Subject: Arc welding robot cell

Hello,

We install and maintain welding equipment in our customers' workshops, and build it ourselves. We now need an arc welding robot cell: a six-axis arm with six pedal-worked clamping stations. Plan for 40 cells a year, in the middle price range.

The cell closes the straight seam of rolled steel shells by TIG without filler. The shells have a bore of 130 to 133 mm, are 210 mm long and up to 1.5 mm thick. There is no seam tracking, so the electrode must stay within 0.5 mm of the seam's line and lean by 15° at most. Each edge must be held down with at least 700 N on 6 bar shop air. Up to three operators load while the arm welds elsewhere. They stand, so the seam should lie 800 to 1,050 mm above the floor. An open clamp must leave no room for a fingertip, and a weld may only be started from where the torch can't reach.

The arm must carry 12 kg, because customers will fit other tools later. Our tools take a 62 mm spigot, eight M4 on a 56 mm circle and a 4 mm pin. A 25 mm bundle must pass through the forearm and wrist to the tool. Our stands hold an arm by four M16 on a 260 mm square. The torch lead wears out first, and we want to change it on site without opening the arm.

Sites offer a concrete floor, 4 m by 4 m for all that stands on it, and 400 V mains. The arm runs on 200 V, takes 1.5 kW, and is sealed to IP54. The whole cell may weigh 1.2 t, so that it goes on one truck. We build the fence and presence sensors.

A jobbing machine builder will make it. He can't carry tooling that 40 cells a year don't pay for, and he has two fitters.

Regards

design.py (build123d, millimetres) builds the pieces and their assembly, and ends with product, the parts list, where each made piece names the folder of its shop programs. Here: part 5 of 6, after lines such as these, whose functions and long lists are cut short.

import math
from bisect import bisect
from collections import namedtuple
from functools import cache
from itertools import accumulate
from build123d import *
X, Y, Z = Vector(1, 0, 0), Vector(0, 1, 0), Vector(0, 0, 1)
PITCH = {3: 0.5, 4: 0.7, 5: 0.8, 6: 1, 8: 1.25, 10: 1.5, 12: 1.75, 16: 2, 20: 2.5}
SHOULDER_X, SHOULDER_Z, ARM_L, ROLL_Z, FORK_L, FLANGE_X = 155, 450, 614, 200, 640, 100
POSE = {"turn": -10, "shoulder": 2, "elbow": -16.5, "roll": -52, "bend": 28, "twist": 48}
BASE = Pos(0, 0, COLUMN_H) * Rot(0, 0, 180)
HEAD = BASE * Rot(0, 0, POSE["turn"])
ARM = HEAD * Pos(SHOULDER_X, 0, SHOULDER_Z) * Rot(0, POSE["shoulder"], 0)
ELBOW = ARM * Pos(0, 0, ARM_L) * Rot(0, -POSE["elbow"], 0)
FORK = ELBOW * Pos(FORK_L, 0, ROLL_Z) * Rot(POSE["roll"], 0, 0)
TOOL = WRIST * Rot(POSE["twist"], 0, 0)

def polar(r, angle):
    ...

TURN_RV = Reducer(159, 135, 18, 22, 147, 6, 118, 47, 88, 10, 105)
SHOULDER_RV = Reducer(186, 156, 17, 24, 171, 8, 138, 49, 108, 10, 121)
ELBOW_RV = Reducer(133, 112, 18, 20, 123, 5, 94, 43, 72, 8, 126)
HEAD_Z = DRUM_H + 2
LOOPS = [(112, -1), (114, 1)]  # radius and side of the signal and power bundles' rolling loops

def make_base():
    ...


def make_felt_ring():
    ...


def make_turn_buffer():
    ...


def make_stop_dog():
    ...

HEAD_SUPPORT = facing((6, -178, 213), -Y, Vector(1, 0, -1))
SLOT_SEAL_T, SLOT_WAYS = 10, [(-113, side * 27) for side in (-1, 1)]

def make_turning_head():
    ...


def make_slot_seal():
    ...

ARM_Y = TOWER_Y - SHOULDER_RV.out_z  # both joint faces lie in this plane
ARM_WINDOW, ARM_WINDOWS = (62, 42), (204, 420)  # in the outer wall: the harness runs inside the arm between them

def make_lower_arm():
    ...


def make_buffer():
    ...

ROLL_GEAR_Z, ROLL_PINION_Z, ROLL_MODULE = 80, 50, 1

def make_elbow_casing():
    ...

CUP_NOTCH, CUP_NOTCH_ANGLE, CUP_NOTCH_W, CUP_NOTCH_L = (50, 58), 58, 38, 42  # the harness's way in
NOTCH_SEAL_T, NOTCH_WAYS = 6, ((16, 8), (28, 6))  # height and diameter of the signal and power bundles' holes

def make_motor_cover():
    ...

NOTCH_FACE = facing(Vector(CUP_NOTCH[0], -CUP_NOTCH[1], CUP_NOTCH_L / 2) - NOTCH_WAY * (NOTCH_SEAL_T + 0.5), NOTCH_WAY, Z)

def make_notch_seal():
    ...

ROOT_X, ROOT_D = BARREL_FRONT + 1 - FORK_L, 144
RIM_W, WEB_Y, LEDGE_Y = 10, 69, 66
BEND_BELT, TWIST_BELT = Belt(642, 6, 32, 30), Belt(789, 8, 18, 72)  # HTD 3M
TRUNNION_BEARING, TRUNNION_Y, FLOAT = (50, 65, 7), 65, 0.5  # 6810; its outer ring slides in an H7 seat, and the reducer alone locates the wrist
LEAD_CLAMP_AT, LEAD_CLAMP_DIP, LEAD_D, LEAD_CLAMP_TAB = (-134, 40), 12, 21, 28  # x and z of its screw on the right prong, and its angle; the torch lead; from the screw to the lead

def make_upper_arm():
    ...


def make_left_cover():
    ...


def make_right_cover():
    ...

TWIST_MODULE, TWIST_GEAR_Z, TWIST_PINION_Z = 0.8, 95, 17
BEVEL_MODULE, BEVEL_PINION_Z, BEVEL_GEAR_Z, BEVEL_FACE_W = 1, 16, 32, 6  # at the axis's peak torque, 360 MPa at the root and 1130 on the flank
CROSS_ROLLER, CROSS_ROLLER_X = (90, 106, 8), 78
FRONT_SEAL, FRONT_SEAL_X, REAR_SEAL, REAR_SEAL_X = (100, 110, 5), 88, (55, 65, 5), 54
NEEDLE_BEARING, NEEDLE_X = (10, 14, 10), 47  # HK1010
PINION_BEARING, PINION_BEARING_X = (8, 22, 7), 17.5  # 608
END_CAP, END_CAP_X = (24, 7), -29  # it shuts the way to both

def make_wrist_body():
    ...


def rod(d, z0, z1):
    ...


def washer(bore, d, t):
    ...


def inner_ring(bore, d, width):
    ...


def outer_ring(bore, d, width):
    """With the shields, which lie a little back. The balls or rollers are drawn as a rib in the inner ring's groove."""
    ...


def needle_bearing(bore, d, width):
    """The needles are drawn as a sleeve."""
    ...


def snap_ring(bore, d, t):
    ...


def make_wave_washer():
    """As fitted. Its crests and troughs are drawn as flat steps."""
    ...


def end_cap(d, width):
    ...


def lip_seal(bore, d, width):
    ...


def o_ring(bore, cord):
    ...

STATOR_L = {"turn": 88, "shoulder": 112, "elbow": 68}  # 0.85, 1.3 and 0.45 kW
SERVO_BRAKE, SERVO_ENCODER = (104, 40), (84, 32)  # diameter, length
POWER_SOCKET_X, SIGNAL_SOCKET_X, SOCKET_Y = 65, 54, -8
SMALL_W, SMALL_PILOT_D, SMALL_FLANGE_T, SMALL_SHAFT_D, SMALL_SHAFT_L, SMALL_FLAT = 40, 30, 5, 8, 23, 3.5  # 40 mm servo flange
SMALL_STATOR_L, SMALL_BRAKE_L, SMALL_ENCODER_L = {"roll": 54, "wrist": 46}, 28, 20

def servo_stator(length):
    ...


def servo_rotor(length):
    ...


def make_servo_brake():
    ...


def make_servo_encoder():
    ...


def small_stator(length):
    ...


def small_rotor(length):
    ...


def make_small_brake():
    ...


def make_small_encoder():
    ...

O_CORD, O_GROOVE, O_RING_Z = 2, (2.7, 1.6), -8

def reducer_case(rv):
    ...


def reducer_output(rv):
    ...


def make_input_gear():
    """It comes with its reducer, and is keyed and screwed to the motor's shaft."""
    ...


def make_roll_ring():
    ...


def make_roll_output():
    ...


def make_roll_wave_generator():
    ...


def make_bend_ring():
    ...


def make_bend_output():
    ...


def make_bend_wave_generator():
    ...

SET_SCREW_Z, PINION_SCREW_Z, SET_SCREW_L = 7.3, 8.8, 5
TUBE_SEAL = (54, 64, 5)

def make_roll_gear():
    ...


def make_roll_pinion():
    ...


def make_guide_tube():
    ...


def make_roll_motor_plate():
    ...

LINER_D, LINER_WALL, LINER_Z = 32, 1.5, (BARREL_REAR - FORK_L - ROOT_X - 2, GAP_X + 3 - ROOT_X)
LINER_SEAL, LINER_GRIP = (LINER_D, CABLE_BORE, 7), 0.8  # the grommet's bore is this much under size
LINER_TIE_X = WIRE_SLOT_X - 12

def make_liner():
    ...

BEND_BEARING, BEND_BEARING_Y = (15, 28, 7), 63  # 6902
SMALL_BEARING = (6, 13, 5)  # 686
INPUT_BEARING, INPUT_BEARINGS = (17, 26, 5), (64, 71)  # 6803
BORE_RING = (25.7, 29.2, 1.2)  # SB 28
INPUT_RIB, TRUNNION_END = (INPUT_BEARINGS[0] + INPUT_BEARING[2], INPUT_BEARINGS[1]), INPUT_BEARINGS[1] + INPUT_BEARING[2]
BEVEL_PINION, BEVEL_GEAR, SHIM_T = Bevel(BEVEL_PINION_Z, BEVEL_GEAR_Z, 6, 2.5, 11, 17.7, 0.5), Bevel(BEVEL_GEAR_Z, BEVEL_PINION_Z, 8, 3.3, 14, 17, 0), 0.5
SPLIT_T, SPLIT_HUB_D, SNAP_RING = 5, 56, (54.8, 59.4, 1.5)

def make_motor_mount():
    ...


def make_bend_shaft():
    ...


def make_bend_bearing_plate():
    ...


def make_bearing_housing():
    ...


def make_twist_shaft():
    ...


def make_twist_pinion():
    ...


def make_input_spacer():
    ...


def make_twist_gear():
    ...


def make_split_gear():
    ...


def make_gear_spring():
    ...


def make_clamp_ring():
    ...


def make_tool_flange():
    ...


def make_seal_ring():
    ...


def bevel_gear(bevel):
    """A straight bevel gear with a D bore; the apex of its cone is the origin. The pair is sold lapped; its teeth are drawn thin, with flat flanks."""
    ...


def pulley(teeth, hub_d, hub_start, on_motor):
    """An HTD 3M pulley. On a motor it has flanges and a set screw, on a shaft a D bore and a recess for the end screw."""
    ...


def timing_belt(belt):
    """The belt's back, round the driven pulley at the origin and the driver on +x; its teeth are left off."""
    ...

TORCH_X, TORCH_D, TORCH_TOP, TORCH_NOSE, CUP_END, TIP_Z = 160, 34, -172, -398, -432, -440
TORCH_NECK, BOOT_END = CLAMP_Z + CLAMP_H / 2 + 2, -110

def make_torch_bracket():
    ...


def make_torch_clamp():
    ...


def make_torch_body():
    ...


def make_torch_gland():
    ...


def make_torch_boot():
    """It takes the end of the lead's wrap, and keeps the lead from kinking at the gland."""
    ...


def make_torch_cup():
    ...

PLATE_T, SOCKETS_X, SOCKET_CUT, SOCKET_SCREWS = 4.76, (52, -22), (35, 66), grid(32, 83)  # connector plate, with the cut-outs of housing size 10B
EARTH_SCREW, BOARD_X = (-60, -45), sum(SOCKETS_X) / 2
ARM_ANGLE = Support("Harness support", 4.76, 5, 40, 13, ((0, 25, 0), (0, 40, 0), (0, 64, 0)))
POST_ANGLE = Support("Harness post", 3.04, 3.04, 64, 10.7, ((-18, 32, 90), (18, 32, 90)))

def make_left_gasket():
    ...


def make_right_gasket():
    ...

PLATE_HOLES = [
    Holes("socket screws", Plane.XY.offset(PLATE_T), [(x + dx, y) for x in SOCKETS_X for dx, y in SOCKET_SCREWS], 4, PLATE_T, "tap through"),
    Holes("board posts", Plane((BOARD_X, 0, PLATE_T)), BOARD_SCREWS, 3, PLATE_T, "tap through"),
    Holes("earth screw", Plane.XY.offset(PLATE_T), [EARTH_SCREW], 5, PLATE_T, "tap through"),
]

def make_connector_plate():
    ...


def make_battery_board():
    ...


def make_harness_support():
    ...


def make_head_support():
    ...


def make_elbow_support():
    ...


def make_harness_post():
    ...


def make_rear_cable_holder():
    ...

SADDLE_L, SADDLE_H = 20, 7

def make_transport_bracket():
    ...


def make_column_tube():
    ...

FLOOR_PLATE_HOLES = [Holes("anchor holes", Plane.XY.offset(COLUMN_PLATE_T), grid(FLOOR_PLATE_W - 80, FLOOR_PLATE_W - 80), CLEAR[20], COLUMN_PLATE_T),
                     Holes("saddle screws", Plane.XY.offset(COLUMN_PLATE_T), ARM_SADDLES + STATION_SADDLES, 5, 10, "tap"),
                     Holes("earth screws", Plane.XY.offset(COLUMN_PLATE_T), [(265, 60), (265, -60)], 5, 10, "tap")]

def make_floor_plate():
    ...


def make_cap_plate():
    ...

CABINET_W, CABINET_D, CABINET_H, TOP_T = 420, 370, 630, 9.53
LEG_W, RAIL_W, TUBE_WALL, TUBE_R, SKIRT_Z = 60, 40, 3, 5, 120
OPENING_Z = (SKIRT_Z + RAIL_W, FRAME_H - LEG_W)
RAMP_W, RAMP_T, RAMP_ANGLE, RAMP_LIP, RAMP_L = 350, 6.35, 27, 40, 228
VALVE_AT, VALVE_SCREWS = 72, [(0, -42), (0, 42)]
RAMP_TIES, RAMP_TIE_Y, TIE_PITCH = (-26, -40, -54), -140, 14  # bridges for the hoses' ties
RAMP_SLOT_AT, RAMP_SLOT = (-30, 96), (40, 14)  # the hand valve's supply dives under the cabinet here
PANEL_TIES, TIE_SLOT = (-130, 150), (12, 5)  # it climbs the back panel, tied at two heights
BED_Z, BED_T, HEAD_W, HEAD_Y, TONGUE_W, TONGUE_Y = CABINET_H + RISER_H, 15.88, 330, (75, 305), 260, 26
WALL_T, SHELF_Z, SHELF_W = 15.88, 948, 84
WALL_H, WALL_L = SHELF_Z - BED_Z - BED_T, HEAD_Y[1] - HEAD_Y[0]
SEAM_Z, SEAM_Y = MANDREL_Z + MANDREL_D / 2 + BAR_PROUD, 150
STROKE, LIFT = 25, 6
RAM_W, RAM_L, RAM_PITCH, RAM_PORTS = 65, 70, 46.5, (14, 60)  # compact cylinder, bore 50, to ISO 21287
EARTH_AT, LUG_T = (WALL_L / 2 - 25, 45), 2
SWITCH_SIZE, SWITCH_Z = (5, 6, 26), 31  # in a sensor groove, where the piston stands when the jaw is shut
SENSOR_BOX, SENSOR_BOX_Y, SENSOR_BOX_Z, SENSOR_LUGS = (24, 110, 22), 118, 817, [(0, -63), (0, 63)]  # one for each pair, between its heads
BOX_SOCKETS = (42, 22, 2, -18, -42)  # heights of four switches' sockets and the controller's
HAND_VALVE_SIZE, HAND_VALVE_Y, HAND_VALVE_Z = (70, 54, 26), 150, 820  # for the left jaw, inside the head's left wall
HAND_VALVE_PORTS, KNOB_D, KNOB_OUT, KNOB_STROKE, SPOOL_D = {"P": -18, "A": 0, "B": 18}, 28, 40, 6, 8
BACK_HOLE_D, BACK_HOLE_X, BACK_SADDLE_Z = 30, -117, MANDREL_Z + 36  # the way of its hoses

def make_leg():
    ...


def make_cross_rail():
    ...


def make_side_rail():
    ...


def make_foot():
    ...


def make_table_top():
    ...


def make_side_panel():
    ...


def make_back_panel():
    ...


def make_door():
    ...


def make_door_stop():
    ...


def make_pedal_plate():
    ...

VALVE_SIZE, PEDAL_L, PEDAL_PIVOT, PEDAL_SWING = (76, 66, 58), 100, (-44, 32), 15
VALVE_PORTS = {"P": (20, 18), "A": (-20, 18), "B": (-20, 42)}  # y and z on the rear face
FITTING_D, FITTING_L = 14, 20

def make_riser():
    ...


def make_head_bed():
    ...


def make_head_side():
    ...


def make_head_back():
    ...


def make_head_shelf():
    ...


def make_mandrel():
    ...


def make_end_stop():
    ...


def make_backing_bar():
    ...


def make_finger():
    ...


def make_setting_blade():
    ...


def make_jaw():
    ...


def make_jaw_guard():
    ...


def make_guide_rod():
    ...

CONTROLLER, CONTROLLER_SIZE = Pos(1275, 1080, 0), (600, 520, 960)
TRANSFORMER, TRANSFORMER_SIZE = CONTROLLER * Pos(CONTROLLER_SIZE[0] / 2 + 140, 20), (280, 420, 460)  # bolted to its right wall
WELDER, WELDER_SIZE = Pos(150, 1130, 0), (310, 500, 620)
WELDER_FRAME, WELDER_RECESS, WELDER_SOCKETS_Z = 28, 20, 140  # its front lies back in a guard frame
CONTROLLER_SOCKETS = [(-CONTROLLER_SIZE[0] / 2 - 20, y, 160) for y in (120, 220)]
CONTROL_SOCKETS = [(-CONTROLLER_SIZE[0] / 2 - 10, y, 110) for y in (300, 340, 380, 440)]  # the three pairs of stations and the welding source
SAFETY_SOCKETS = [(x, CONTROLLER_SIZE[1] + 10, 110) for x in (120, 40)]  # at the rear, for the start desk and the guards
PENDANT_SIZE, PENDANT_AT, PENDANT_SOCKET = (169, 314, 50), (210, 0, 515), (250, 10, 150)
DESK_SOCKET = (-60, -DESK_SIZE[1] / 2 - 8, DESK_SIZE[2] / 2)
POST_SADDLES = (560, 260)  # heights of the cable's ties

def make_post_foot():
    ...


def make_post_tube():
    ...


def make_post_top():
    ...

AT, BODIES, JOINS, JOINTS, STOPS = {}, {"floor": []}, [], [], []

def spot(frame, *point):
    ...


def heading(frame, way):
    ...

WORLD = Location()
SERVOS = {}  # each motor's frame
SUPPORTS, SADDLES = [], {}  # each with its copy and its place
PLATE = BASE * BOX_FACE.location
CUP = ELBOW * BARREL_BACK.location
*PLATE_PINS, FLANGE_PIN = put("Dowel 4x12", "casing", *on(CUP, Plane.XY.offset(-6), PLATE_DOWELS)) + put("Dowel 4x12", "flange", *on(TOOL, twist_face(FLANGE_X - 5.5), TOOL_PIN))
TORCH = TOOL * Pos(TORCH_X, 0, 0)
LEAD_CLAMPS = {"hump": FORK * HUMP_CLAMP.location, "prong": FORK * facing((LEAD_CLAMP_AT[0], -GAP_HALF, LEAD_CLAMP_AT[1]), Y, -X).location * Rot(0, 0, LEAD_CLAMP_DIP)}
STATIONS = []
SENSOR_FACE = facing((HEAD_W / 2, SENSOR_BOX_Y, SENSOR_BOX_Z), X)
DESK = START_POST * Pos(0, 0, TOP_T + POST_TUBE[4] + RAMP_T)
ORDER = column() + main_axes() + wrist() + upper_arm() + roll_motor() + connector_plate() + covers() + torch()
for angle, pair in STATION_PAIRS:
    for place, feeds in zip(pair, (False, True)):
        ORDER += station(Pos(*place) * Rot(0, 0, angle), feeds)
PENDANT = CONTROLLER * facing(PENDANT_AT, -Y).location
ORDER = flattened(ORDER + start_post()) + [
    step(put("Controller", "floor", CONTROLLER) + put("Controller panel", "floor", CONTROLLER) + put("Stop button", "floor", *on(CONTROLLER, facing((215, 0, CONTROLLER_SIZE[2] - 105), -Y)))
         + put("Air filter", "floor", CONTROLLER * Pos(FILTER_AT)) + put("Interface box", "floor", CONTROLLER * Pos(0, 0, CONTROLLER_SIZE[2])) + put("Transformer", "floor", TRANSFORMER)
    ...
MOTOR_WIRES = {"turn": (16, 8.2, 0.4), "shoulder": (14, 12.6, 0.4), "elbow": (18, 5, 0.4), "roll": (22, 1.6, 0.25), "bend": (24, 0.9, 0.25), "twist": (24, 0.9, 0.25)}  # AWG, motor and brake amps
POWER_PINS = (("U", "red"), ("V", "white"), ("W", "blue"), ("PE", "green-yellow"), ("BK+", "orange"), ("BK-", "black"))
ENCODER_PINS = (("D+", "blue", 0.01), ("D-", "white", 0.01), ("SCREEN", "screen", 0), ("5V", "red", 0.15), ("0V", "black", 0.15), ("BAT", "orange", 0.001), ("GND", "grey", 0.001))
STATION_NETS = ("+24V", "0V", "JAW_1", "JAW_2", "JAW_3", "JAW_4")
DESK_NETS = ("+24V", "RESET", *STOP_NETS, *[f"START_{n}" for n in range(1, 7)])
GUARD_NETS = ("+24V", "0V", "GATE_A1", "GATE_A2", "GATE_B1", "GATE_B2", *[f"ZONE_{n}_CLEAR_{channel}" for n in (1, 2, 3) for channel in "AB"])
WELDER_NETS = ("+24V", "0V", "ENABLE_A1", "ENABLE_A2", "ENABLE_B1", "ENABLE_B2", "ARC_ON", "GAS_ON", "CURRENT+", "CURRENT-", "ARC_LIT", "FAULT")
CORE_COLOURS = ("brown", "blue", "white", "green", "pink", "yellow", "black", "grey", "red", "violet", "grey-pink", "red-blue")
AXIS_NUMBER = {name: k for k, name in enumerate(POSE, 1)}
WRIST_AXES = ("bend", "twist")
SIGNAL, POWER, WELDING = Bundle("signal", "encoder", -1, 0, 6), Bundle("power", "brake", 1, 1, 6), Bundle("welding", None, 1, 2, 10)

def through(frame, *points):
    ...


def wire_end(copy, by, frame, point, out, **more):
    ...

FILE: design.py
def hold(frame, point, along, tie=None, **more):
    return {**({"tie": tie} if tie else {}), "at": spot(frame, *point), "along": heading(frame, Vector(along).normalized()), **more}


def motor_socket(name, bundle):
    frame, power = SERVOS[name], bundle is POWER
    if name in STATOR_L:
        point = (POWER_SOCKET_X, SOCKET_Y, -STATOR_L[name] - SERVO_BRAKE[1] / 2) if power else (SIGNAL_SOCKET_X, SOCKET_Y, -STATOR_L[name] - SERVO_BRAKE[1] - SERVO_ENCODER[1] / 2)
        return wire_end(f"{name.capitalize()} motor {bundle.part}-1", "M17 6" if power else "M12 8", frame, point, Y, keyed="by the lead's length")
    rear = SMALL_STATOR_L["roll" if name == "roll" else "wrist"] + SMALL_BRAKE_L + SMALL_ENCODER_L
    if name == "roll":
        return wire_end(f"Roll motor {bundle.part}-1", "Micro-Fit 2x3" if power else "DF11 2x4", frame, (0, bundle.side * SMALL_W / 2, (32 if power else 14) - rear), Y * bundle.side, row=heading(frame, Z))
    return wire_end(f"Wrist motor encoder-{AXIS_NUMBER[name] - 4}", "Micro-Fit 2x3" if power else "DF11 2x4", frame, (8 * bundle.side, 0, -rear), -Z, row=heading(frame, Y), keyed="one to each side")


def lines(bundle, name):
    """Net, colour, amps and AWG of each pin of a motor's plug."""
    awg, amps, brake = MOTOR_WIRES[name]
    rows = [(*pin, *size) for pin, size in zip(POWER_PINS, [(amps, awg)] * 3 + [(0, awg)] + [(brake, 26)] * 2)] if bundle is POWER else [(*pin, 26) for pin in ENCODER_PINS]
    return [(net if net == "GND" else f"{net}_{AXIS_NUMBER[name]}", *rest) for net, *rest in rows]


def conductors(bundle, start, targets, screened=0, **cable):
    """The pins of the end start in turn, to each target (axis, end, pins before it). The first lines of each, as many as screened, lie in a cable."""
    wires, cables = [], []
    for k, (name, end, before) in enumerate(targets):
        rows = lines(bundle, name)
        cores = [(net, str(len(rows) * k + p), str(before + p), *rest) for p, (net, *rest) in enumerate(rows, 1)]
        if screened:
            cables.append({**cable, "from": start, "to": end, "cores": [list(core[:5]) for core in cores[:screened]]})
        wires += [[net, f"{start}.{a}", f"{end}.{b}", f"AWG{size} PTFE flex {colour}", load] for net, a, b, colour, load, size in cores[screened:]]
    return {"wires": wires, "cables": cables}


def wrist_plug(bundle, way):
    """The plug pairs between the main and the wrist harnesses lie under the motor cover."""
    point = (-24, -42, 97) if bundle is POWER else (-16, -30, 88)
    return {"by": "Micro-Fit 2x6" if bundle is POWER else "DF11 2x7", "body": "casing", "at": spot(CUP, *point), "out": heading(CUP, Vector(-0.8, 0.6, 0) * way), "row": heading(CUP, Z), "after": "Cover pillar-1"}


def saddle_tie(name, bundle, **more):
    copy, place = SADDLES[name][bundle.level]
    return {name: hold(place, (SADDLE_L, 0, SADDLE_H + bundle.r), X, copy, **more)}


def support_ties(bundle, *names):
    ties = {}
    for name, (angle, copy, place) in zip(("post", "head", "low", "high", "casing", "barrel"), SUPPORTS):
        if name in names:
            across, height, rise = angle.bridges[bundle.level]
            ties[name] = hold(place, (angle.foot + angle.radius + angle.t + bundle.r, across, height), (0, *polar(1, rise)), copy)
    return ties


def run(first, length, points, last, cover="sleeve"):
    return {"via": [first, length, *points, last], "cover": cover}


def arm_runs(bundle):
    """In a loop over each hub, in closed sleeves of silicone-coated glass cloth. Between them the motors' bundles run inside the lower arm, and the torch lead along it."""
    y, x = HEAD_SUPPORT.origin.Y - ARM_ANGLE.bridges[bundle.level][1], -8 * bundle.side
    (low, high), wall, middle = ARM_WINDOWS, ARM_Y - 80, ARM_Y - 52
    inside = through(ARM, (x, wall, low + 8 * bundle.side), (x, middle, low + 60), (x, middle, high - 60), (x, wall, high - 8 * bundle.side))
    return [run("head", (460, 470, 475)[bundle.level], through(HEAD, (SHOULDER_X - 10, y - 25, SHOULDER_Z)), "low"),
            run("low", (385, 400, 348)[bundle.level], [] if bundle is WELDING else inside, "high"),
            run("high", (350, 335, 400)[bundle.level], through(ELBOW, (0, y - 90, 0) if bundle is WELDING else (5, y - 15, 0)), "casing")]


def encoder_tails():
    """Behind the connector plate the jackets end: the battery pairs go to the board, and the other cores and the screens to a terminal each."""
    wires = []
    for k, name in enumerate(POSE):
        targets = [f"socket.{5 * k + p}" for p in range(1, 6)] + [f"battery.{2 * k + p}" for p in (1, 2)]
        wires += [[net, f"strip.{len(targets) * k + p}", to, f"0.14 mm2 {'green' if colour == 'screen' else colour}", amps]
                  for p, (to, (net, colour, amps, _)) in enumerate(zip(targets, lines(SIGNAL, name)), 1)]
    return wires


def main_harness(bundle):
    """A rolling loop round the pedestal, up through the head, and along the lower arm. It is tied into the head on the bench, and goes into the base with it;
    the ties in the base are closed through the open connector box."""
    k, s, power = bundle.level, bundle.side, bundle is POWER
    x, y, post = SOCKETS_X[k], HEAD_SUPPORT.origin.Y - ARM_ANGLE.bridges[k][1], POST_ANGLE.bridges[k][0]
    cut = lambda signal_length, power_length: power_length if power else signal_length
    pins = {str(p + 1): spot(PLATE, x + 4.5 * (p % 6 - 2.5), 6 * (p // 6 - 2.5), PLATE_T - 8) for p in range(cut(30, 36))}
    motors = {"turn": "@turn motor", "shoulder": "@shoulder motor", "elbow": "@elbow", "roll": "Cover pillar-1"}
    ends = {"socket": wire_end(f"Base socket-{k + 1}", "spring", PLATE, (x, 0, PLATE_T - 8), -Z, pins=pins),
            **{name: motor_socket(name, bundle) | {"after": after} for name, after in motors.items()}, "wrist": wrist_plug(bundle, -1) | {"mates": f"Wrist {bundle.name}.main"}}
    holds = saddle_tie("base", bundle, after="@head") | saddle_tie("under", bundle) | support_ties(bundle, "post", "head", "low", "high", "casing")
    for name, after in (("head", "Head support-1"), ("low", "@lower arm"), ("high", "@lower arm"), ("casing", "@elbow")):
        holds[name]["after"] = after
    holds["notch"] = hold(CUP * NOTCH_FACE.location, (NOTCH_WAYS[k][0] - CUP_NOTCH_L / 2, 0, NOTCH_SEAL_T / 2), Z, by="Notch seal-1", after="Notch seal-1")
    loop = [(*polar(LOOPS[k][0], s * a), z) for a, z in ((120, 26), (85, 26), (50, 28), (24, 48), (14, 92), (24, 136), (50, 156), (80, 158), (110, 158))]
    runs = [
        run("socket" if power else "strip", cut(200, 250), through(BASE, (-160, 20 * s, 88), (-118, 6 * s, 78), (-112, 22 * s, 34)), "base", "braid"),  # slack to lay the plate down and change the cell
        run("base", cut(580, 570), through(BASE, *loop), "under", "spiral"),
        run("under", cut(115, 118), through(HEAD, *[(*SLOT_WAYS[k], HEAD_Z + z) for z in (-4, 16)]), "post", "braid"),
        run("post", cut(335, 360), through(HEAD, (-122, post - 30, 268 + 6 * k), (-98, -125, 268 + 6 * k), (-72, y + 20, 226), (-32, y, 190)), "head"),
        run("post", cut(270, 225), through(HEAD, (-128, 45 + 15 * s, 290), (-92, 82 + 5 * s, 335 - 15 * s)), "turn"),
        run("post", cut(425, 405), through(HEAD, (-112, 50, 272 - 6 * s), (-45, 98, 262 - 6 * s), (40, 105, 280 - 6 * s), (90, 122 - 10 * s, 350)), "shoulder"),
        *arm_runs(bundle),
        run("casing", cut(400, 390), through(ELBOW, (175, -100, 108), (110, -70, 118), (62 + 6 * s, -10, 120), (60 + 5 * s, 65 - 18 * s, 100)), "elbow"),
        run("casing", cut(130, 155), [], "notch"),
        run("notch", cut(175, 90), through(CUP, *cut(((32, -25, 26), (32, -5, 50), (36, 30, 76), (52, 46, 92)), ((38, -38, 42), (52, -46, 66)))), "roll", "braid"),
        run("notch", 115, through(CUP, (30, -38, 40 + 6 * s), (16, -48, 74 + 6 * s)), "wrist", "braid"),
    ]
    targets = [(name, name, 0) for name in motors] + [("bend", "wrist", 0), ("twist", "wrist", cut(len(ENCODER_PINS), len(POWER_PINS)))]
    if power:
        wiring = conductors(bundle, "socket", targets)
    else:
        ends |= {"strip": hold(PLATE, (BOARD_X + 10, 0, -62), Z, by="strip"), "battery": {"board": "Battery board-1", "ref": "J1", "fitted_in_place": True}}
        runs += [["socket", 70, "strip"], ["battery", 60, "strip"]]
        wiring = conductors(bundle, "strip", targets, len(ENCODER_PINS), kind="3x2x0.14 screened robot cable", d=3.6) | {"wires": encoder_tails()}
    return {"name": f"Main {bundle.name}", "after": "Screw M6x14-1", "ends": ends, "holds": holds, "runs": runs, **wiring}


def wrist_harness(bundle):
    """Sleeved along the outside of the liner, round which it winds, then up through the slot in the tunnel's roof to both motors. Each data pair has its own screen."""
    cut = lambda signal_length, power_length: power_length if bundle is POWER else signal_length
    s, r = bundle.side, cut(3, 2.4)
    ends = {"main": wrist_plug(bundle, 1) | {"mates": f"Main {bundle.name}.wrist"}, **{name: motor_socket(name, bundle) for name in WRIST_AXES}}
    holds = support_ties(bundle._replace(r=r), "barrel") | {"liner": hold(FORK, (LINER_TIE_X, *polar(LINER_D / 2 + r, 90 + 14 * s)), X, "Liner-1")}
    holds["barrel"]["after"] = "Rear cable holder-1"
    helix = [(x, *polar(LINER_D / 2 + 4, 90 + 14 * s - share * POSE["roll"])) for x, share in ((ROOT_X - 90, 0.85), (ROOT_X - 15, 0.5), (ROOT_X + 60, 0.15))]
    runs = [
        run("main", cut(140, 155), through(CUP, *cut(((-42, -2, 94), (-36, 24, 100), (-14, 28, 92)), ((-49, -8, 100), (-42, 30, 102), (-12, 38, 104), (8, 28, 88)))), "barrel"),
        run("barrel", cut(248, 250), through(FORK, *helix), "liner"),
        run("liner", 160, through(FORK, (-232, -5 * s, 36), (-232, 22, 56 + 5 * s), (-250, 56, 56 + 5 * s)), "bend"),
        run("liner", cut(215, 210), through(FORK, (-232, -5 * s, 36), (-232, -6 - 4 * s, 68), (-255, -18 - 5 * s, 85), (-288, -40 - 5 * s, 84), (-308, -53, 66)), "twist"),
    ]
    pair = {} if bundle is POWER else {"screened": 3, "kind": "1x2x0.05 screened robot cable", "d": 2.6}
    wiring = conductors(bundle, "main", [("bend", "bend", 0), ("twist", "twist", 0)], **pair)
    return {"name": f"Wrist {bundle.name}", "after": "Liner-1", "ends": ends, "holds": holds, "runs": runs, **wiring}


def controller_cable(bundle, d, amps):
    k, y = bundle.level, SOCKETS_X[bundle.level]
    ends = {"base": wire_end(f"Base socket-{k + 1}", "heavy-duty", PLATE, (y, 0, PLATE_T + 26), Z, row=[0, 0, 1], amps=16, keyed="coding pins"),
            "controller": wire_end("Controller-1", "heavy-duty", CONTROLLER, CONTROLLER_SOCKETS[1 - k], -X, row=[0, 0, 1], amps=16, keyed="coding pins")}
    runs = [["base", 1010, *through(WORLD, (430, y, 690), (370, y - 20, 300), (280, y + 10, 80)), "floor plate"], ["floor plate", (1330, 1230)[k], "controller"]]
    return {"name": f"Controller {bundle.name}", "ends": ends, "holds": saddle_tie("floor plate", bundle._replace(r=d / 2)), "runs": runs,
            "cables": [{"kind": f"robot {bundle.name} cable", "d": d, "from": "base", "to": "controller", "amps": amps}]}


def torch_lead():
    """Three welding conductors, and hoses for gas and coolant: slack from the column to the head, up the lower arm, over the hump of the upper arm, along the right prong, and in an arch over the wrist.
    The bow behind the barrel follows the whole range of the roll, and the arch those of bend and twist."""
    holds = saddle_tie("floor plate", WELDING) | saddle_tie("riser", WELDING._replace(level=0)) | support_ties(WELDING, "head", "low", "high", "casing")
    holds |= {name: hold(place, (0, -LEAD_CLAMP_TAB, LEAD_D / 2 + 2), X, by=f"Lead clamp-{n}") for n, (name, place) in enumerate(LEAD_CLAMPS.items(), 1)}
    arch = through(FORK, (-60, -40, 42), (0, -42, 90)) + through(TOOL, (66, 0, 92), (130, 0, 66), (TORCH_X + 14, 0, -20))
    runs = [
        run("source", 890, [], "floor plate"),
        run("floor plate", 208, [], "riser"),
        run("riser", 1400, through(WORLD, (0, 170, 280), (30, 420, 280), (80, 560, 480), (110, 420, 790)), "head"),
        *arm_runs(WELDING),
        run("casing", 595, through(ELBOW, (250, -250, 130), (290, -250, 240), (330, -130, 300)), "hump"),
        run("hump", 196, through(FORK, (-200, -34, 108), (-172, -34, 48)), "prong", "spiral"),
        run("prong", 525, arch, "torch", "spiral"),
    ]
    ends = {"source": wire_end("Welding source-1", "screw", WELDER, (0, -18, WELDER_SOCKETS_Z), -Y, pitch=8), "torch": wire_end("Torch boot-1", "lead", TORCH, (0, 0, BOOT_END), Z, pitch=8)}
    return {"name": "Torch lead", "ends": ends, "holds": holds, "runs": runs,
            "wires": [["ARC-", f"source.{p}", f"torch.{p}", "16 mm2 flex black", 30] for p in (1, 2, 3)],
            "cables": [{"kind": f"PU hose 6x4, {medium}", "d": 6, "from": "source", "to": "torch"} for medium in ("argon", "coolant in", "coolant out")]}


def lead(name, first, last, length, points, **conductor):
    """One wire or hose from end to end."""
    return {"name": name, "ends": {"a": first, "b": last}, "runs": [["a", length, *points, "b"]], **conductor}


def hose(name, colour, first, last, length, points, **holds):
    return lead(name, first, last, length, points, holds=holds, cables=[{"kind": f"{colour} PU hose 8x5", "d": 8, "from": "a", "to": "b"}])


def ramp_tie(s, k):
    """The ties on the pedal plate keep the hoses under the door's swing."""
    return hold(s.valve_place, (VALVE_AT + RAMP_TIES[k], RAMP_TIE_Y, 4), Y, s.ramp)


def valve_port(s, port):
    return wire_end(s.valve, "fitting", s.valve_place, (VALVE_SIZE[0] / 2 + FITTING_L, *VALVE_PORTS[port]), X)


def ram_port(s, side, k):
    return wire_end(s.rams[side][0], "fitting", s.ram_places[side], (0, RAM_W / 2 + FITTING_L, RAM_PORTS[k]), Y)


def station_hoses(n, s):
    """The pedal's port A lifts the right jaw and port B clamps it."""
    hoses = []
    for k, (port, z) in enumerate(zip("AB", RAM_PORTS)):
        climb = through(s.frame, (205, -40 - 12 * k, 150), (240, -15 - 6 * k, 380), (240, 40 + 6 * k, 570), (236, 90 + 10 * k, 740), (222 + 10 * k, SEAM_Y, SHELF_Z + WALL_T + z - 60))
        hoses.append(hose(f"Station {n} air {port}", "black", valve_port(s, port), ram_port(s, 1, k), (152, 168)[k], ["plate", (985, 1030)[k], *climb], plate=ramp_tie(s, k)))
    return hoses


def hand_valve_hoses(n, s):
    """The hand valve's port A lifts the left jaw and port B clamps it. Its supply comes from the pedal's inlet, under the cabinet and up its back."""
    port = lambda name: wire_end(s.hand_valve, "fitting", s.hand_place, (HAND_VALVE_SIZE[0] / 2 + FITTING_L, HAND_VALVE_PORTS[name], HAND_VALVE_SIZE[2] / 2), X)
    in_wall = lambda dx, dz: [(BACK_HOLE_X + dx, y, HAND_VALVE_Z + dz) for y in (HEAD_Y[1] - 2 * WALL_T, HEAD_Y[1])]
    branch = wire_end(s.valve, "fitting", s.valve_place, ((VALVE_SIZE[0] + FITTING_L) / 2, VALVE_PORTS["P"][0] + FITTING_L, VALVE_PORTS["P"][1]), Y)
    under = [spot(s.valve_place, VALVE_AT + RAMP_SLOT_AT[0], RAMP_SLOT_AT[1], -RAMP_T / 2), *through(s.frame, (-122, -30, 50), (-125, 15, 25), (-125, 250, 30), (BACK_HOLE_X, 385, 110))]
    climb = through(s.frame, (BACK_HOLE_X, 380, 640), (BACK_HOLE_X, 365, 780), *in_wall(0, -7)[::-1])
    ties = {name: hold(s.frame, (BACK_HOLE_X, CABINET_D - TUBE_R + 4, sum(OPENING_Z) / 2 + z), Z, f"Back panel-{n}") for name, z in zip(("low", "high"), PANEL_TIES)}
    hoses = [hose(f"Station {n} hand valve air", "black flame-resistant", branch, port("P"), 715, [*under, "low", PANEL_TIES[1] - PANEL_TIES[0] + 2, "high", 465, *climb], **ties)]
    for k, (name, z) in enumerate(zip("AB", RAM_PORTS)):
        loop = through(s.frame, *in_wall(10 * k - 5, 4), (-135 + 12 * k, 352 + 14 * k, 870), (-195, 320 + 14 * k, 940 + 30 * k), (-225, 195, SHELF_Z + WALL_T + z))
        hoses.append(hose(f"Station {n} left air {name}", "black flame-resistant", port(name), ram_port(s, 0, k), (505, 570)[k], loop))
    return hoses


def box_socket(pair, k, plug):
    place = STATIONS[2 * pair].frame * SENSOR_FACE.location
    return wire_end(f"Sensor box-{pair + 1}", plug, place, (SENSOR_BOX[0] / 2 + 8, BOX_SOCKETS[k], SENSOR_BOX[2] / 2), X, keyed="by the lead's length")


def head_harnesses(n, s):
    """The outer jaw's switch lead passes behind the head's back, out of the arc's sight."""
    pair, k = divmod(n - 1, 2)
    inward, box = 1 - 2 * k, STATIONS[2 * pair].frame
    reach = k * round(0.85 * ((s.frame.position - box.position).length - CABINET_W), -1)  # from the right station across to the box
    switch = lambda side: wire_end(s.switches[side], "lead", AT["Jaw switch"][2 * n - 2 + side], (0.6 * SWITCH_SIZE[0], 0, SWITCH_SIZE[2]), Z)
    cable = lambda side: {"kind": "3x0.14 weld-proof sensor cable", "d": 3, "from": "a", "to": "b",
                          "cores": [[f"{net}_P{pair + 1}", pin, pin, colour, 0.02] for net, pin, colour in (("+24V", "1", "brown"), ("0V", "3", "blue"), (f"JAW_{2 * k + side + 1}", "4", "black"))]}
    ends = {"a": switch(k), "b": box_socket(pair, 3 * k, "M8 4")}
    runs = [["a", 405, *through(s.frame, (-inward * 150, 200, 1050), (-inward * 180, 280, 990), (-inward * 110, 328, 905)), f"back {n}"],
            [f"back {n}", 355 + 25 * k + reach, *through(s.frame, (inward * 130, 330, 905)), *through(box, (200 + 15 * k, 260, 900 - 80 * k)), "b"]]
    return [{"name": f"Station {n} outer switch", "ends": ends, "holds": saddle_tie(f"back {n}", SIGNAL._replace(r=1.5)), "runs": runs, "cables": [cable(k)]},
            lead(f"Station {n} inner switch", switch(1 - k), box_socket(pair, 1 + k, "M8 4"), 325 + reach, through(s.frame, (inward * 160, 200, 1052), (inward * 190, 225, 980)) + through(box, (195 + 10 * k, 215, 870)), cables=[cable(1 - k)])]


def control_cables():
    """From the controller over the floor to each pair's sensor box and to the welding source; to the start desk, the user's guards and the pendant."""
    socket = lambda k: wire_end("Controller-1", "M12 12", CONTROLLER, CONTROL_SOCKETS[k], -X, keyed="by the lead's length")
    cable = lambda nets, tag: [{"kind": "12x0.25 screened PUR cable", "d": 8, "from": "a", "to": "b",
                                "cores": [[f"{net}_{tag}", str(p), str(p), colour, 0.1] for p, (net, colour) in enumerate(zip(nets, CORE_COLOURS), 1)]}]
    leads = [lead(f"Pair {k + 1} sensors", box_socket(k, 4, "M12 12"), socket(k), to_column, [*through(STATIONS[2 * k].frame, (215, 300, 740), (260, 440, 400)), "column", to_controller],
                  holds=saddle_tie("column", SIGNAL._replace(level=k, r=4)), cables=cable(STATION_NETS, f"P{k + 1}"))
             for k, (to_column, to_controller) in enumerate(((1370, 1735), (1580, 1455), (1510, 1460)))]
    desk, guards = (wire_end("Controller-1", "M12 12", CONTROLLER, at, Y, keyed=key) for at, key in zip(SAFETY_SOCKETS, ("pins", "sockets")))
    fence = {"by": "open", "at": spot(CONTROLLER, SAFETY_SOCKETS[1][0], CONTROLLER_SIZE[1] + 300, 40), "out": heading(CONTROLLER, -Y)}
    down = [*through(DESK, (-50, -160, -30)), "post top", POST_SADDLES[0] - POST_SADDLES[1] + 2, "post foot", 345]
    ties = saddle_tie("post top", SIGNAL._replace(r=4)) | saddle_tie("post foot", SIGNAL._replace(r=4))
    leads += [lead("Start desk", wire_end("Start desk-1", "M12 12", DESK, DESK_SOCKET, -Y), desk, 345, down, holds=ties, cables=cable(DESK_NETS, "D")),
              lead("Guards", guards, fence, 275, [], cables=cable(GUARD_NETS, "G"))]
    pendant = wire_end("Pendant-1", "lead", PENDANT, (0, 2 - PENDANT_SIZE[1] / 2, PENDANT_SIZE[2] / 2), -Y)
    cord = [{"kind": "flex spiral pendant cord", "d": 14, "from": "a", "to": "b", "amps": 0.5}]  # it stretches to 3 m, and is drawn plain
    return leads + [lead("Welder interface", wire_end("Welding source-1", "M23 12", WELDER, (90, -18, WELDER_SOCKETS_Z), -Y), socket(3), 1040, through(WELDER, (160, -130, 130), (250, -40, 110)), cables=cable(WELDER_NETS, "W")),
                    lead("Pendant lead", wire_end("Controller-1", "M23 19", CONTROLLER, PENDANT_SOCKET, -Y), pendant, 600, through(CONTROLLER, (220, -170, 110), (140, -110, 90), (190, -40, 220)), cables=cord)]


def air_supply(n, left, right):
    tee = wire_end(right.valve, "fitting", right.valve_place, ((VALVE_SIZE[0] + FITTING_L) / 2, VALVE_PORTS["P"][0], VALVE_PORTS["P"][1] + FITTING_L), Z)
    mains = {"by": "open", "at": spot(right.frame, 262, -60, 60), "out": heading(right.frame, -X)}
    span = (left.frame.position - right.frame.position).length
    return [hose(f"Pair {n} air supply", "red", tee, mains, 205, [*through(right.frame, (20, -78, 154)), "plate", 140], plate=ramp_tie(right, 2)),
            hose(f"Pair {n} air link", "red", valve_port(right, "P"), valve_port(left, "P"), round(span - 125),
                 [*through(right.frame, (-60, -18, 132), (-190, -90, 100)), "plate", 235, *through(left.frame, (70, -40, 125), (15, -7, 134))], plate=ramp_tie(left, 2))]


def return_leads():
    lug = lambda s, k: wire_end(s.earth_screws[k], "ring M8", s.frame, ((2 * k - 1) * HEAD_W / 2, sum(HEAD_Y) / 2 + EARTH_AT[0], SHELF_Z - WALL_H / 2 + EARTH_AT[1]), Y, row=heading(s.frame, X * (2 * k - 1)))
    chain, wire = [STATIONS[k] for k in (4, 5, 2, 3, 0, 1)], [["ARC+", "a.1", "b.1", "35 mm2 flex grey", 90]]
    leads = [lead("Return 1", wire_end("Welding source-1", "screw", WELDER, (-90, -18, WELDER_SOCKETS_Z), -Y), lug(chain[0], 0), 1060, through(WORLD, (40, 990, 220), (-30, 960, 650)), wires=wire)]
    for n, (a, b, sag) in enumerate(zip(chain, chain[1:], (160, 400, 160, 480, 160)), 2):
        first, last = Vector(spot(a.frame, 190, 385, 830)), Vector(spot(b.frame, -190, 385, 830))
        low = (first + last) / 2 - Z * (sag - 100)
        leads.append(lead(f"Return {n}", lug(a, 1), lug(b, 0), round(2 * (first - low).length + 280, -1), through(WORLD, first, low, last), wires=wire))
    return leads


def earth_leads():
    """Protective earth, from the controller to the column and on to the arm."""
    lug = lambda n, frame, holes, k, out: wire_end(f"Earth stud-{n}", "ring M5", frame * holes.face.location, (*holes.at[k], 0), out, row=heading(frame, Z))
    wire, floor = [["PE", "a.1", "b.1", "6 mm2 flex green-yellow"]], FLOOR_PLATE_HOLES[2]
    return [lead("Column earth", wire_end("Controller-1", "screw", CONTROLLER, (-CONTROLLER_SIZE[0] / 2, 50, 110), -X), lug(1, WORLD, floor, 0, X), 1300, [], wires=wire),
            lead("Arm earth", lug(2, WORLD, floor, 1, -X), lug(3, PLATE, PLATE_HOLES[2], 0, -Y), 780, through(WORLD, (205, -60, 100)), wires=wire)]


def supplies():
    """Mains and argon come from the building, at the rear of the two units."""
    ends = lambda copy, by, frame, size, x: (wire_end(copy, by, frame, (x, size[1], 140), Y), {"by": "open", "at": spot(frame, x, size[1] + 260, 40), "out": heading(frame, -Y)})
    mains = lambda amps: [{"kind": "4G2.5 rubber mains cable", "d": 12, "from": "a", "to": "b", "amps": amps}]
    return [lead("Controller mains", *ends("Transformer-1", "lead", TRANSFORMER, TRANSFORMER_SIZE, 40), 290, [], cables=mains(2.3)),
            lead("Welding mains", *ends("Welding source-1", "lead", WELDER, WELDER_SIZE, -80), 290, [], cables=mains(9)),
            hose("Argon supply", "black", *ends("Welding source-1", "fitting", WELDER, WELDER_SIZE, 80), 290, [])]


HARNESSES = [
    *[harness(bundle) for harness in (main_harness, wrist_harness) for bundle in (POWER, SIGNAL)],
    controller_cable(POWER, 18, 13),
    controller_cable(SIGNAL, 13, 1),
    *supplies(),
    *earth_leads(),
    torch_lead(),
    *control_cables(),
    *[h for n, s in enumerate(STATIONS, 1) for h in station_hoses(n, s) + hand_valve_hoses(n, s) + head_harnesses(n, s)],
    *[h for n in range(3) for h in air_supply(n + 1, *STATIONS[2 * n:2 * n + 2])],
    *return_leads(),
]


# ================================================================ Product
STEEL, SHAFT_STEEL, GEAR_STEEL, IRON, CAST_ALLOY, ALLOY = "mild steel S235", "steel C45", "alloy steel 42CrMo4", "cast iron", "aluminium A356", "aluminium 6061-T6"
CASE_STEEL, GAUGE_STEEL, URETHANE = "case-hardening steel 16MnCr5", "tool steel O1", "TPU"
ARM_BLUE, CELL_BLUE = "#2062e0 paint", "#0884d4 paint"
UNITS = {
    "turn reducer": "two-stage cycloidal reducer size 42 with input gear, 105 to 1, 412 N m",
    "shoulder reducer": "two-stage cycloidal reducer size 60 with input gear, 121 to 1, 600 N m",
    "elbow reducer": "two-stage cycloidal reducer size 25 with input gear, 126 to 1, 245 N m",
    "roll reducer": "strain wave reducer, large-bore hollow unit 32, 50 to 1, 76 N m, bore 56",
    "bend reducer": "strain wave reducer, short cup unit 17 with crossed roller bearing, 100 to 1, 24 N m",
    "turn motor": "AC servo motor 200 V 850 W, 5.4 N m, 8.2 A, wound for 4500 rpm, with oil seal, 24 V brake and absolute encoder",
    "shoulder motor": "AC servo motor 200 V 1300 W, 8.3 N m, 12.6 A, wound for 4500 rpm, with oil seal, 24 V brake and absolute encoder",
    "elbow motor": "AC servo motor 200 V 450 W, 2.9 N m, 5 A, wound for 5000 rpm, with oil seal, 24 V brake and absolute encoder",
    "roll motor": "AC servo motor 200 V 150 W, 0.48 N m, to 7000 rpm, with oil seal, 24 V brake and absolute encoder",
    "wrist motor": "AC servo motor 200 V 100 W, 0.32 N m, to 7000 rpm, with 24 V brake and absolute encoder",
    "torch": "TIG machine torch 200 A, water-cooled, straight, insulated barrel 34, ceramic cup",
    "hinge": "weld-on lift-off flag hinge 10 x 56",
    "lock": "quarter-turn cam lock 19 x 60",
    "valve": "pneumatic foot valve 5/2, latching, G1/4, with push-in fittings for 8 mm tube",
    "cylinder": "compact air cylinder 50 x 25, magnetic piston, extended rod, inside thread M10, with push-in fittings and a one-way throttle",
    "hand valve": "pneumatic push-pull hand valve 5/2, with a detent at both ends, G1/8, with push-in fittings for 8 mm tube",
    "desk": "push button station 24 V, IP65: two-channel emergency stop, reset, six start buttons, one M12 outlet",
    "controller": "robot controller 200 V 1.5 kVA, with a 400 V mains transformer at its side: six amplifiers, brake supply, two-channel stop circuit, safety unit with axis and zone monitoring and four two-channel guard inputs, 24 V inputs, welder interface box on its roof, teach pendant with enabling switch",
    "welder": "TIG welding source 400 V, 200 A, with gas valve, torch cooler and robot interface",
}


def made(folder, material, finish, **more):
    return {"folder": folder, "material": material, "finish": finish, **more}


def bought(name, material=None, finish=None, grams=None, **more):
    return {"bought": name, **{key: value for key, value in (("material", material), ("finish", finish), ("grams", grams)) if value}, **more}


def thread(d, start, end, male=False, fine=0):
    return {"male": male, "d": d, "pitch": fine or PITCH[d], "from": list(start), "to": list(end)}


def taps(holes):
    return [thread(holes.d, spot(holes.face.location, x, y, 0), spot(holes.face.location, x, y, -holes.depth)) for x, y in holes.at]


def post_threads(d, length, stud):
    return [thread(d, (0, 0, 0), (0, 0, -stud), True), thread(d, (0, 0, length), (0, 0, length - 2 * d - 1))]


PULLEY_THREAD = thread(4, (SMALL_SHAFT_D / 2, 0, LEDGE_Y + SET_SCREW_Z), (9, 0, LEDGE_Y + SET_SCREW_Z))

# Rated torque: the lesser of the reducer's and of motor x ratio x 0.8 (0.75 through strain wave gears).
# Full speed takes 4030, 4030, 4830, 5730, 6720 and 4690 rpm of the motors; the main ones then induce 161, 161 and 169 V.
# A jaw's cylinder gives 900 N at 4.6 bar and 1170 N at 6 bar.
# The controller's interference zones keep the torch clear of the arm, and both clear of the stations.
# The user's fence, its gate switch and a presence sensor over the floor before each pair go on the guard cable; without their signals the arm moves only by the pendant's enabling switch, at 250 mm/s
DRIVES = [
    {"joint": "turn", "by": ["Turn motor stator-1", "Turn motor rotor-1"], "rated": 412, "peak": 1029, "speed": 230, "brake": True},
    {"joint": "shoulder", "by": ["Shoulder motor stator-1", "Shoulder motor rotor-1"], "rated": 600, "peak": 1500, "speed": 200, "brake": True},
    {"joint": "elbow", "by": ["Elbow motor stator-1", "Elbow motor rotor-1"], "rated": 245, "peak": 612, "speed": 230, "brake": True},
    {"joint": "roll", "by": ["Roll motor stator-1", "Roll motor rotor-1"], "rated": 28, "peak": 85, "speed": 430, "brake": True},
    {"joint": "bend", "by": ["Wrist motor stator-1", "Wrist motor rotor-1"], "rated": 22, "peak": 54, "speed": 430, "brake": True},
    {"joint": "twist", "by": ["Wrist motor stator-2", "Wrist motor rotor-2"], "rated": 11.4, "peak": 30, "speed": 630, "brake": True, "with": "bend"},
    *[{"joint": f"{side} jaw {n}", "by": ram, "rated": 900, "peak": 1170, "speed": 100} for n, s in enumerate(STATIONS, 1) for side, ram in zip(("left", "right"), s.rams)],
]
COUPLES = [
    *[{"follows": f"{name.lower()} rotor", "drive": name.lower(), "ratio": way * rv.ratio, "between": [f"{name} input gear-1", f"{name} reducer output-1"], "unit": True}
      for name, rv, way in (("Turn", TURN_RV, 1), ("Shoulder", SHOULDER_RV, -1), ("Elbow", ELBOW_RV, -1))],
    {"follows": "roll input", "drive": "roll", "ratio": -50, "between": ["Roll wave generator-1", "Roll reducer output-1"], "unit": True},
    {"follows": "roll rotor", "drive": "roll input", "ratio": -ROLL_GEAR_Z / ROLL_PINION_Z, "between": ["Roll pinion-1", "Roll gear-1"]},
    {"follows": "bend input", "drive": "bend", "ratio": -100, "between": ["Bend wave generator-1", "Bend reducer output-1"], "unit": True},
    {"follows": "bend rotor", "drive": "bend input", "between": ["Bend motor pulley-1", "Bend pulley-1"], "belt": "Bend belt-1"},
    {"follows": "twist pinion", "drive": "twist", "ratio": -TWIST_GEAR_Z / TWIST_PINION_Z, "between": ["Twist pinion-1", "Twist gear-1"]},
    {"follows": "twist input", "drive": "twist pinion", "ratio": -BEVEL_GEAR_Z / BEVEL_PINION_Z, "between": ["Bevel pinion-1", "Bevel gear-1"]},
    {"follows": "twist rotor", "drive": "twist input", "between": ["Twist motor pulley-1", "Twist pulley-1"], "belt": "Twist belt-1"},
]
# Taught points of two stations, as axis angles: over the seam's start; its start, middle and end; over its end.
# The arm reaches all six seams with the torch plumb, but for the far end of the sixth, where it leans 10 degrees along the seam.
SEAMS = {
    4: [(-4.5, 3.6, -33.6, -30.3, 41.3, 23.7), (-4.5, 13.5, -42.3, -23.2, 58, 12.8), (-4, 21.8, -31.1, -23.3, 55.2, 13.8), (-3.6, 30, -18.9, -24, 51.5, 15.5), (-3.6, 22.3, -10.8, -31.5, 37.5, 26)],
    1: [(47.1, 4.5, -32.6, 8.4, 37.4, -6.7), (47.1, 14.4, -41.2, 6.2, 55.7, -3.5), (51.6, 20.7, -32.7, 11.9, 54, -7), (55.3, 27.3, -23.1, 17.1, 51.7, -10.8), (55.3, 19.2, -15.1, 22.8, 36.5, -18.7)],
}


def weld_cycle(n):
    """The pedal shuts the right jaw on the edge that is set, and the knob the left jaw once its edge is butted. The operator leaves the zone and starts the station at the post:
    the arm comes down, runs along the seam and goes back to its waiting place. Only then do the knob and a second tread open the jaws."""
    over, start, middle, end, away = ({name: round(angle - POSE[name], 1) for name, angle in zip(POSE, point)} for point in SEAMS[n])
    first, second = {f"pedal {n}": PEDAL_SWING, f"right jaw {n}": LIFT}, {f"knob {n}": KNOB_STROKE, f"left jaw {n}": LIFT}
    let_go = {"move": {f"pedal {n}": 0}, "seconds": 0.1}
    return [{"move": first, "seconds": 0.2}, let_go, {"move": second, "seconds": 0.2}, {"move": over, "seconds": 0.7}, {"move": start, "seconds": 0.4},
            *[{"move": point, "seconds": 0.5, "steady": True} for point in (middle, end)], {"move": away, "seconds": 0.3}, {"move": dict.fromkeys(POSE, 0), "seconds": 0.7},
            {"move": dict.fromkeys(first | second, 0) | {f"pedal {n}": PEDAL_SWING}, "seconds": 0.2}, let_go]


SHOW = [move for n in SEAMS for move in weld_cycle(n)]

if __name__ == "__main__":
    assembly = Compound(children=[
        *[at * make_floor_plate() for at in AT["Floor plate"]],  # Floor plate
        *[at * make_column_tube() for at in AT["Column tube"]],  # Column tube
        *[at * make_cap_plate() for at in AT["Cap plate"]],  # Cap plate
        *[at * make_base() for at in AT["Base"]],  # Base
        *[at * make_turning_head() for at in AT["Turning head"]],  # Turning head
        *[at * make_lower_arm() for at in AT["Lower arm"]],  # Lower arm
        *[at * make_elbow_casing() for at in AT["Elbow casing"]],  # Elbow casing
        *[at * make_motor_cover() for at in AT["Motor cover"]],  # Motor cover
        *[at * make_upper_arm() for at in AT["Upper arm"]],  # Upper arm
        *[at * make_left_cover() for at in AT["Left cover"]],  # Left cover
        *[at * make_right_cover() for at in AT["Right cover"]],  # Right cover
        *[at * make_wrist_body() for at in AT["Wrist body"]],  # Wrist body
        *[at * make_left_gasket() for at in AT["Left gasket"]],  # Left gasket
        *[at * make_right_gasket() for at in AT["Right gasket"]],  # Right gasket
        *[at * make_connector_plate() for at in AT["Connector plate"]],  # Connector plate
        *[at * make_battery_board() for at in AT["Battery board"]],  # Battery board
        *[at * make_transport_bracket() for at in AT["Transport bracket"]],  # Transport bracket
        *[at * make_harness_support() for at in AT["Harness support"]],  # Harness support
        *[at * make_head_support() for at in AT["Head support"]],  # Head support
        *[at * make_harness_post() for at in AT["Harness post"]],  # Harness post
        *[at * make_elbow_support() for at in AT["Elbow support"]],  # Elbow support
        *[at * make_buffer() for at in AT["Buffer"]],  # Buffer
        *[at * make_turn_buffer() for at in AT["Turn buffer"]],  # Turn buffer
        *[at * make_stop_dog() for at in AT["Stop dog"]],  # Stop dog
        *[at * make_felt_ring() for at in AT["Felt ring"]],  # Felt ring
        *[at * make_slot_seal() for at in AT["Slot seal"]],  # Slot seal
        *[at * make_notch_seal() for at in AT["Notch seal"]],  # Notch seal
        *[at * make_roll_gear() for at in AT["Roll gear"]],  # Roll gear
        *[at * make_roll_pinion() for at in AT["Roll pinion"]],  # Roll pinion
        *[at * make_roll_motor_plate() for at in AT["Roll motor plate"]],  # Roll motor plate
        *[at * make_guide_tube() for at in AT["Guide tube"]],  # Guide tube
        *[at * make_liner() for at in AT["Liner"]],  # Liner
        *[at * make_rear_cable_holder() for at in AT["Rear cable holder"]],  # Rear cable holder
        *[at * make_motor_mount() for at in AT["Motor mount"]],  # Motor mount
        *[at * make_bend_shaft() for at in AT["Bend shaft"]],  # Bend shaft
        *[at * make_bend_bearing_plate() for at in AT["Bend bearing plate"]],  # Bend bearing plate
        *[at * make_bearing_housing() for at in AT["Bearing housing"]],  # Bearing housing
        *[at * make_twist_shaft() for at in AT["Twist shaft"]],  # Twist shaft
        *[at * make_twist_pinion() for at in AT["Twist pinion"]],  # Twist pinion
        *[at * make_input_spacer() for at in AT["Input spacer"]],  # Input spacer
        *[at * make_twist_gear() for at in AT["Twist gear"]],  # Twist gear
        *[at * make_split_gear() for at in AT["Split gear"]],  # Split gear
        *[at * make_gear_spring() for at in AT["Gear spring"]],  # Gear spring
        *[at * make_clamp_ring() for at in AT["Clamp ring"]],  # Clamp ring
        *[at * make_tool_flange() for at in AT["Tool flange"]],  # Tool flange
        *[at * make_seal_ring() for at in AT["Seal ring"]],  # Seal ring
        *[at * make_torch_bracket() for at in AT["Torch bracket"]],  # Torch bracket
        *[at * make_torch_clamp() for at in AT["Torch clamp"]],  # Torch clamp
        *[at * make_table_top() for at in AT["Table top"]],  # Table top
        *[at * make_leg() for at in AT["Leg"]],  # Leg
        *[at * make_foot() for at in AT["Foot"]],  # Foot
        *[at * make_cross_rail() for at in AT["Cross rail"]],  # Cross rail
        *[at * make_side_rail() for at in AT["Side rail"]],  # Side rail
        *[at * make_back_panel() for at in AT["Back panel"]],  # Back panel
        *[at * make_side_panel() for at in AT["Side panel"]],  # Side panel
        *[at * make_door_stop() for at in AT["Door stop"]],  # Door stop
        *[at * make_door() for at in AT["Door"]],  # Door
        *[at * make_pedal_plate() for at in AT["Pedal plate"]],  # Pedal plate
        *[at * make_riser() for at in AT["Riser"]],  # Riser
        *[at * make_head_bed() for at in AT["Head bed"]],  # Head bed
        *[at * make_head_side() for at in AT["Head side"]],  # Head side
        *[at * make_head_back() for at in AT["Head back"]],  # Head back
        *[at * make_head_shelf() for at in AT["Head shelf"]],  # Head shelf
        *[at * make_mandrel() for at in AT["Mandrel"]],  # Mandrel
        *[at * make_end_stop() for at in AT["End stop"]],  # End stop
        *[at * make_jaw() for at in AT["Jaw"]],  # Jaw
        *[at * make_jaw_guard() for at in AT["Jaw guard"]],  # Jaw guard
        *[at * make_guide_rod() for at in AT["Guide rod"]],  # Guide rod
        *[at * make_backing_bar() for at in AT["Backing bar"]],  # Backing bar
        *[at * make_finger() for at in AT["Finger"]],  # Finger
        *[at * make_setting_blade() for at in AT["Setting blade"]],  # Setting blade
        *[at * make_post_foot() for at in AT["Post foot"]],  # Post foot
        *[at * make_post_tube() for at in AT["Post tube"]],  # Post tube
        *[at * make_post_top() for at in AT["Post top"]],  # Post top
        *[at * reducer_case(TURN_RV) for at in AT["Turn reducer case"]],  # Turn reducer case
        *[at * reducer_output(TURN_RV) for at in AT["Turn reducer output"]],  # Turn reducer output
        *[at * make_input_gear() for at in AT["Turn input gear"]],  # Turn input gear
        *[at * o_ring(TURN_RV.spigot_d - 2 * O_GROOVE[1], O_CORD) for at in AT["Turn O-ring"]],  # Turn O-ring
        *[at * servo_stator(STATOR_L["turn"]) for at in AT["Turn motor stator"]],  # Turn motor stator
        *[at * servo_rotor(STATOR_L["turn"]) for at in AT["Turn motor rotor"]],  # Turn motor rotor
        *[at * make_servo_brake() for at in AT["Turn motor brake"]],  # Turn motor brake
        *[at * make_servo_encoder() for at in AT["Turn motor encoder"]],  # Turn motor encoder
        *[at * reducer_case(SHOULDER_RV) for at in AT["Shoulder reducer case"]],  # Shoulder reducer case
        *[at * reducer_output(SHOULDER_RV) for at in AT["Shoulder reducer output"]],  # Shoulder reducer output
        *[at * make_input_gear() for at in AT["Shoulder input gear"]],  # Shoulder input gear
        *[at * o_ring(SHOULDER_RV.spigot_d - 2 * O_GROOVE[1], O_CORD) for at in AT["Shoulder O-ring"]],  # Shoulder O-ring
        *[at * servo_stator(STATOR_L["shoulder"]) for at in AT["Shoulder motor stator"]],  # Shoulder motor stator
        *[at * servo_rotor(STATOR_L["shoulder"]) for at in AT["Shoulder motor rotor"]],  # Shoulder motor rotor
        *[at * make_servo_brake() for at in AT["Shoulder motor brake"]],  # Shoulder motor brake
        *[at * make_servo_encoder() for at in AT["Shoulder motor encoder"]],  # Shoulder motor encoder
        *[at * reducer_case(ELBOW_RV) for at in AT["Elbow reducer case"]],  # Elbow reducer case
        *[at * reducer_output(ELBOW_RV) for at in AT["Elbow reducer output"]],  # Elbow reducer output
        *[at * make_input_gear() for at in AT["Elbow input gear"]],  # Elbow input gear
        *[at * o_ring(ELBOW_RV.spigot_d - 2 * O_GROOVE[1], O_CORD) for at in AT["Elbow O-ring"]],  # Elbow O-ring
        *[at * servo_stator(STATOR_L["elbow"]) for at in AT["Elbow motor stator"]],  # Elbow motor stator
        *[at * servo_rotor(STATOR_L["elbow"]) for at in AT["Elbow motor rotor"]],  # Elbow motor rotor
        *[at * make_servo_brake() for at in AT["Elbow motor brake"]],  # Elbow motor brake
        *[at * make_servo_encoder() for at in AT["Elbow motor encoder"]],  # Elbow motor encoder
        *[at * small_stator(SMALL_STATOR_L["roll"]) for at in AT["Roll motor stator"]],  # Roll motor stator
        *[at * small_rotor(SMALL_STATOR_L["roll"]) for at in AT["Roll motor rotor"]],  # Roll motor rotor
        *[at * make_small_brake() for at in AT["Roll motor brake"]],  # Roll motor brake
        *[at * make_small_encoder() for at in AT["Roll motor encoder"]],  # Roll motor encoder
        *[at * small_stator(SMALL_STATOR_L["wrist"]) for at in AT["Wrist motor stator"]],  # Wrist motor stator
        *[at * small_rotor(SMALL_STATOR_L["wrist"]) for at in AT["Wrist motor rotor"]],  # Wrist motor rotor
        *[at * make_small_brake() for at in AT["Wrist motor brake"]],  # Wrist motor brake
        *[at * make_small_encoder() for at in AT["Wrist motor encoder"]],  # Wrist motor encoder
        *[at * make_roll_ring() for at in AT["Roll reducer ring"]],  # Roll reducer ring
        *[at * make_roll_output() for at in AT["Roll reducer output"]],  # Roll reducer output
        *[at * make_roll_wave_generator() for at in AT["Roll wave generator"]],  # Roll wave generator
        *[at * make_bend_ring() for at in AT["Bend reducer ring"]],  # Bend reducer ring
        *[at * make_bend_output() for at in AT["Bend reducer output"]],  # Bend reducer output
        *[at * make_bend_wave_generator() for at in AT["Bend wave generator"]],  # Bend wave generator
        *[at * bevel_gear(BEVEL_PINION) for at in AT["Bevel pinion"]],  # Bevel pinion
        *[at * bevel_gear(BEVEL_GEAR) for at in AT["Bevel gear"]],  # Bevel gear
        *[at * pulley(BEND_BELT.driver, 18, 70, True) for at in AT["Bend motor pulley"]],  # Bend motor pulley
        *[at * pulley(TWIST_BELT.driver, 18, 70, True) for at in AT["Twist motor pulley"]],  # Twist motor pulley
        *[at * pulley(BEND_BELT.driven, 19, BEND_BEARING_Y + BEND_BEARING[2], False) for at in AT["Bend pulley"]],  # Bend pulley
        *[at * pulley(TWIST_BELT.driven, 19.5, TRUNNION_END, False) for at in AT["Twist pulley"]],  # Twist pulley
        *[at * timing_belt(BEND_BELT) for at in AT["Bend belt"]],  # Bend belt
        *[at * timing_belt(TWIST_BELT) for at in AT["Twist belt"]],  # Twist belt
        *[at * inner_ring(*SMALL_BEARING) for at in AT["Bearing 686 inner ring"]],  # Bearing 686 inner ring
        *[at * outer_ring(*SMALL_BEARING) for at in AT["Bearing 686 outer ring"]],  # Bearing 686 outer ring
        *[at * inner_ring(*PINION_BEARING) for at in AT["Bearing 608 inner ring"]],  # Bearing 608 inner ring
        *[at * outer_ring(*PINION_BEARING) for at in AT["Bearing 608 outer ring"]],  # Bearing 608 outer ring
        *[at * needle_bearing(*NEEDLE_BEARING) for at in AT["Needle bearing"]],  # Needle bearing
        *[at * inner_ring(*INPUT_BEARING) for at in AT["Bearing 6803 inner ring"]],  # Bearing 6803 inner ring
        *[at * outer_ring(*INPUT_BEARING) for at in AT["Bearing 6803 outer ring"]],  # Bearing 6803 outer ring
        *[at * inner_ring(*BEND_BEARING) for at in AT["Bearing 6902 inner ring"]],  # Bearing 6902 inner ring
        *[at * outer_ring(*BEND_BEARING) for at in AT["Bearing 6902 outer ring"]],  # Bearing 6902 outer ring
        *[at * inner_ring(*TRUNNION_BEARING) for at in AT["Bearing 6810 inner ring"]],  # Bearing 6810 inner ring
        *[at * outer_ring(*TRUNNION_BEARING) for at in AT["Bearing 6810 outer ring"]],  # Bearing 6810 outer ring
        *[at * inner_ring(*CROSS_ROLLER) for at in AT["Crossed roller inner ring"]],  # Crossed roller inner ring
        *[at * outer_ring(*CROSS_ROLLER) for at in AT["Crossed roller outer ring"]],  # Crossed roller outer ring
        *[at * lip_seal(*FRONT_SEAL) for at in AT["Front wrist seal"]],  # Front wrist seal
        *[at * lip_seal(*REAR_SEAL) for at in AT["Rear wrist seal"]],  # Rear wrist seal
        *[at * lip_seal(*TUBE_SEAL) for at in AT["Guide tube seal"]],  # Guide tube seal
        *[at * lip_seal(*LINER_SEAL) for at in AT["Liner seal"]],  # Liner seal
        *[at * end_cap(*END_CAP) for at in AT["End cap"]],  # End cap
        *[at * snap_ring(*SNAP_RING) for at in AT["Snap ring"]],  # Snap ring
        *[at * snap_ring(*BORE_RING) for at in AT["Bore snap ring"]],  # Bore snap ring
        *[at * make_wave_washer() for at in AT["Wave washer"]],  # Wave washer
        *[at * washer(8.1, 14, SHIM_T) for at in AT["Shim 8x14"]],  # Shim 8x14
        *[at * washer(6.1, 12, SHIM_T) for at in AT["Shim 6x12"]],  # Shim 6x12
        *[at * make_torch_body() for at in AT["Torch body"]],  # Torch body
        *[at * make_torch_gland() for at in AT["Torch gland"]],  # Torch gland
        *[at * make_torch_boot() for at in AT["Torch boot"]],  # Torch boot
        *[at * make_torch_cup() for at in AT["Torch cup"]],  # Torch cup
        *[at * rod(2.4, TIP_Z, TORCH_NOSE + 60) for at in AT["Tungsten electrode"]],  # Tungsten electrode
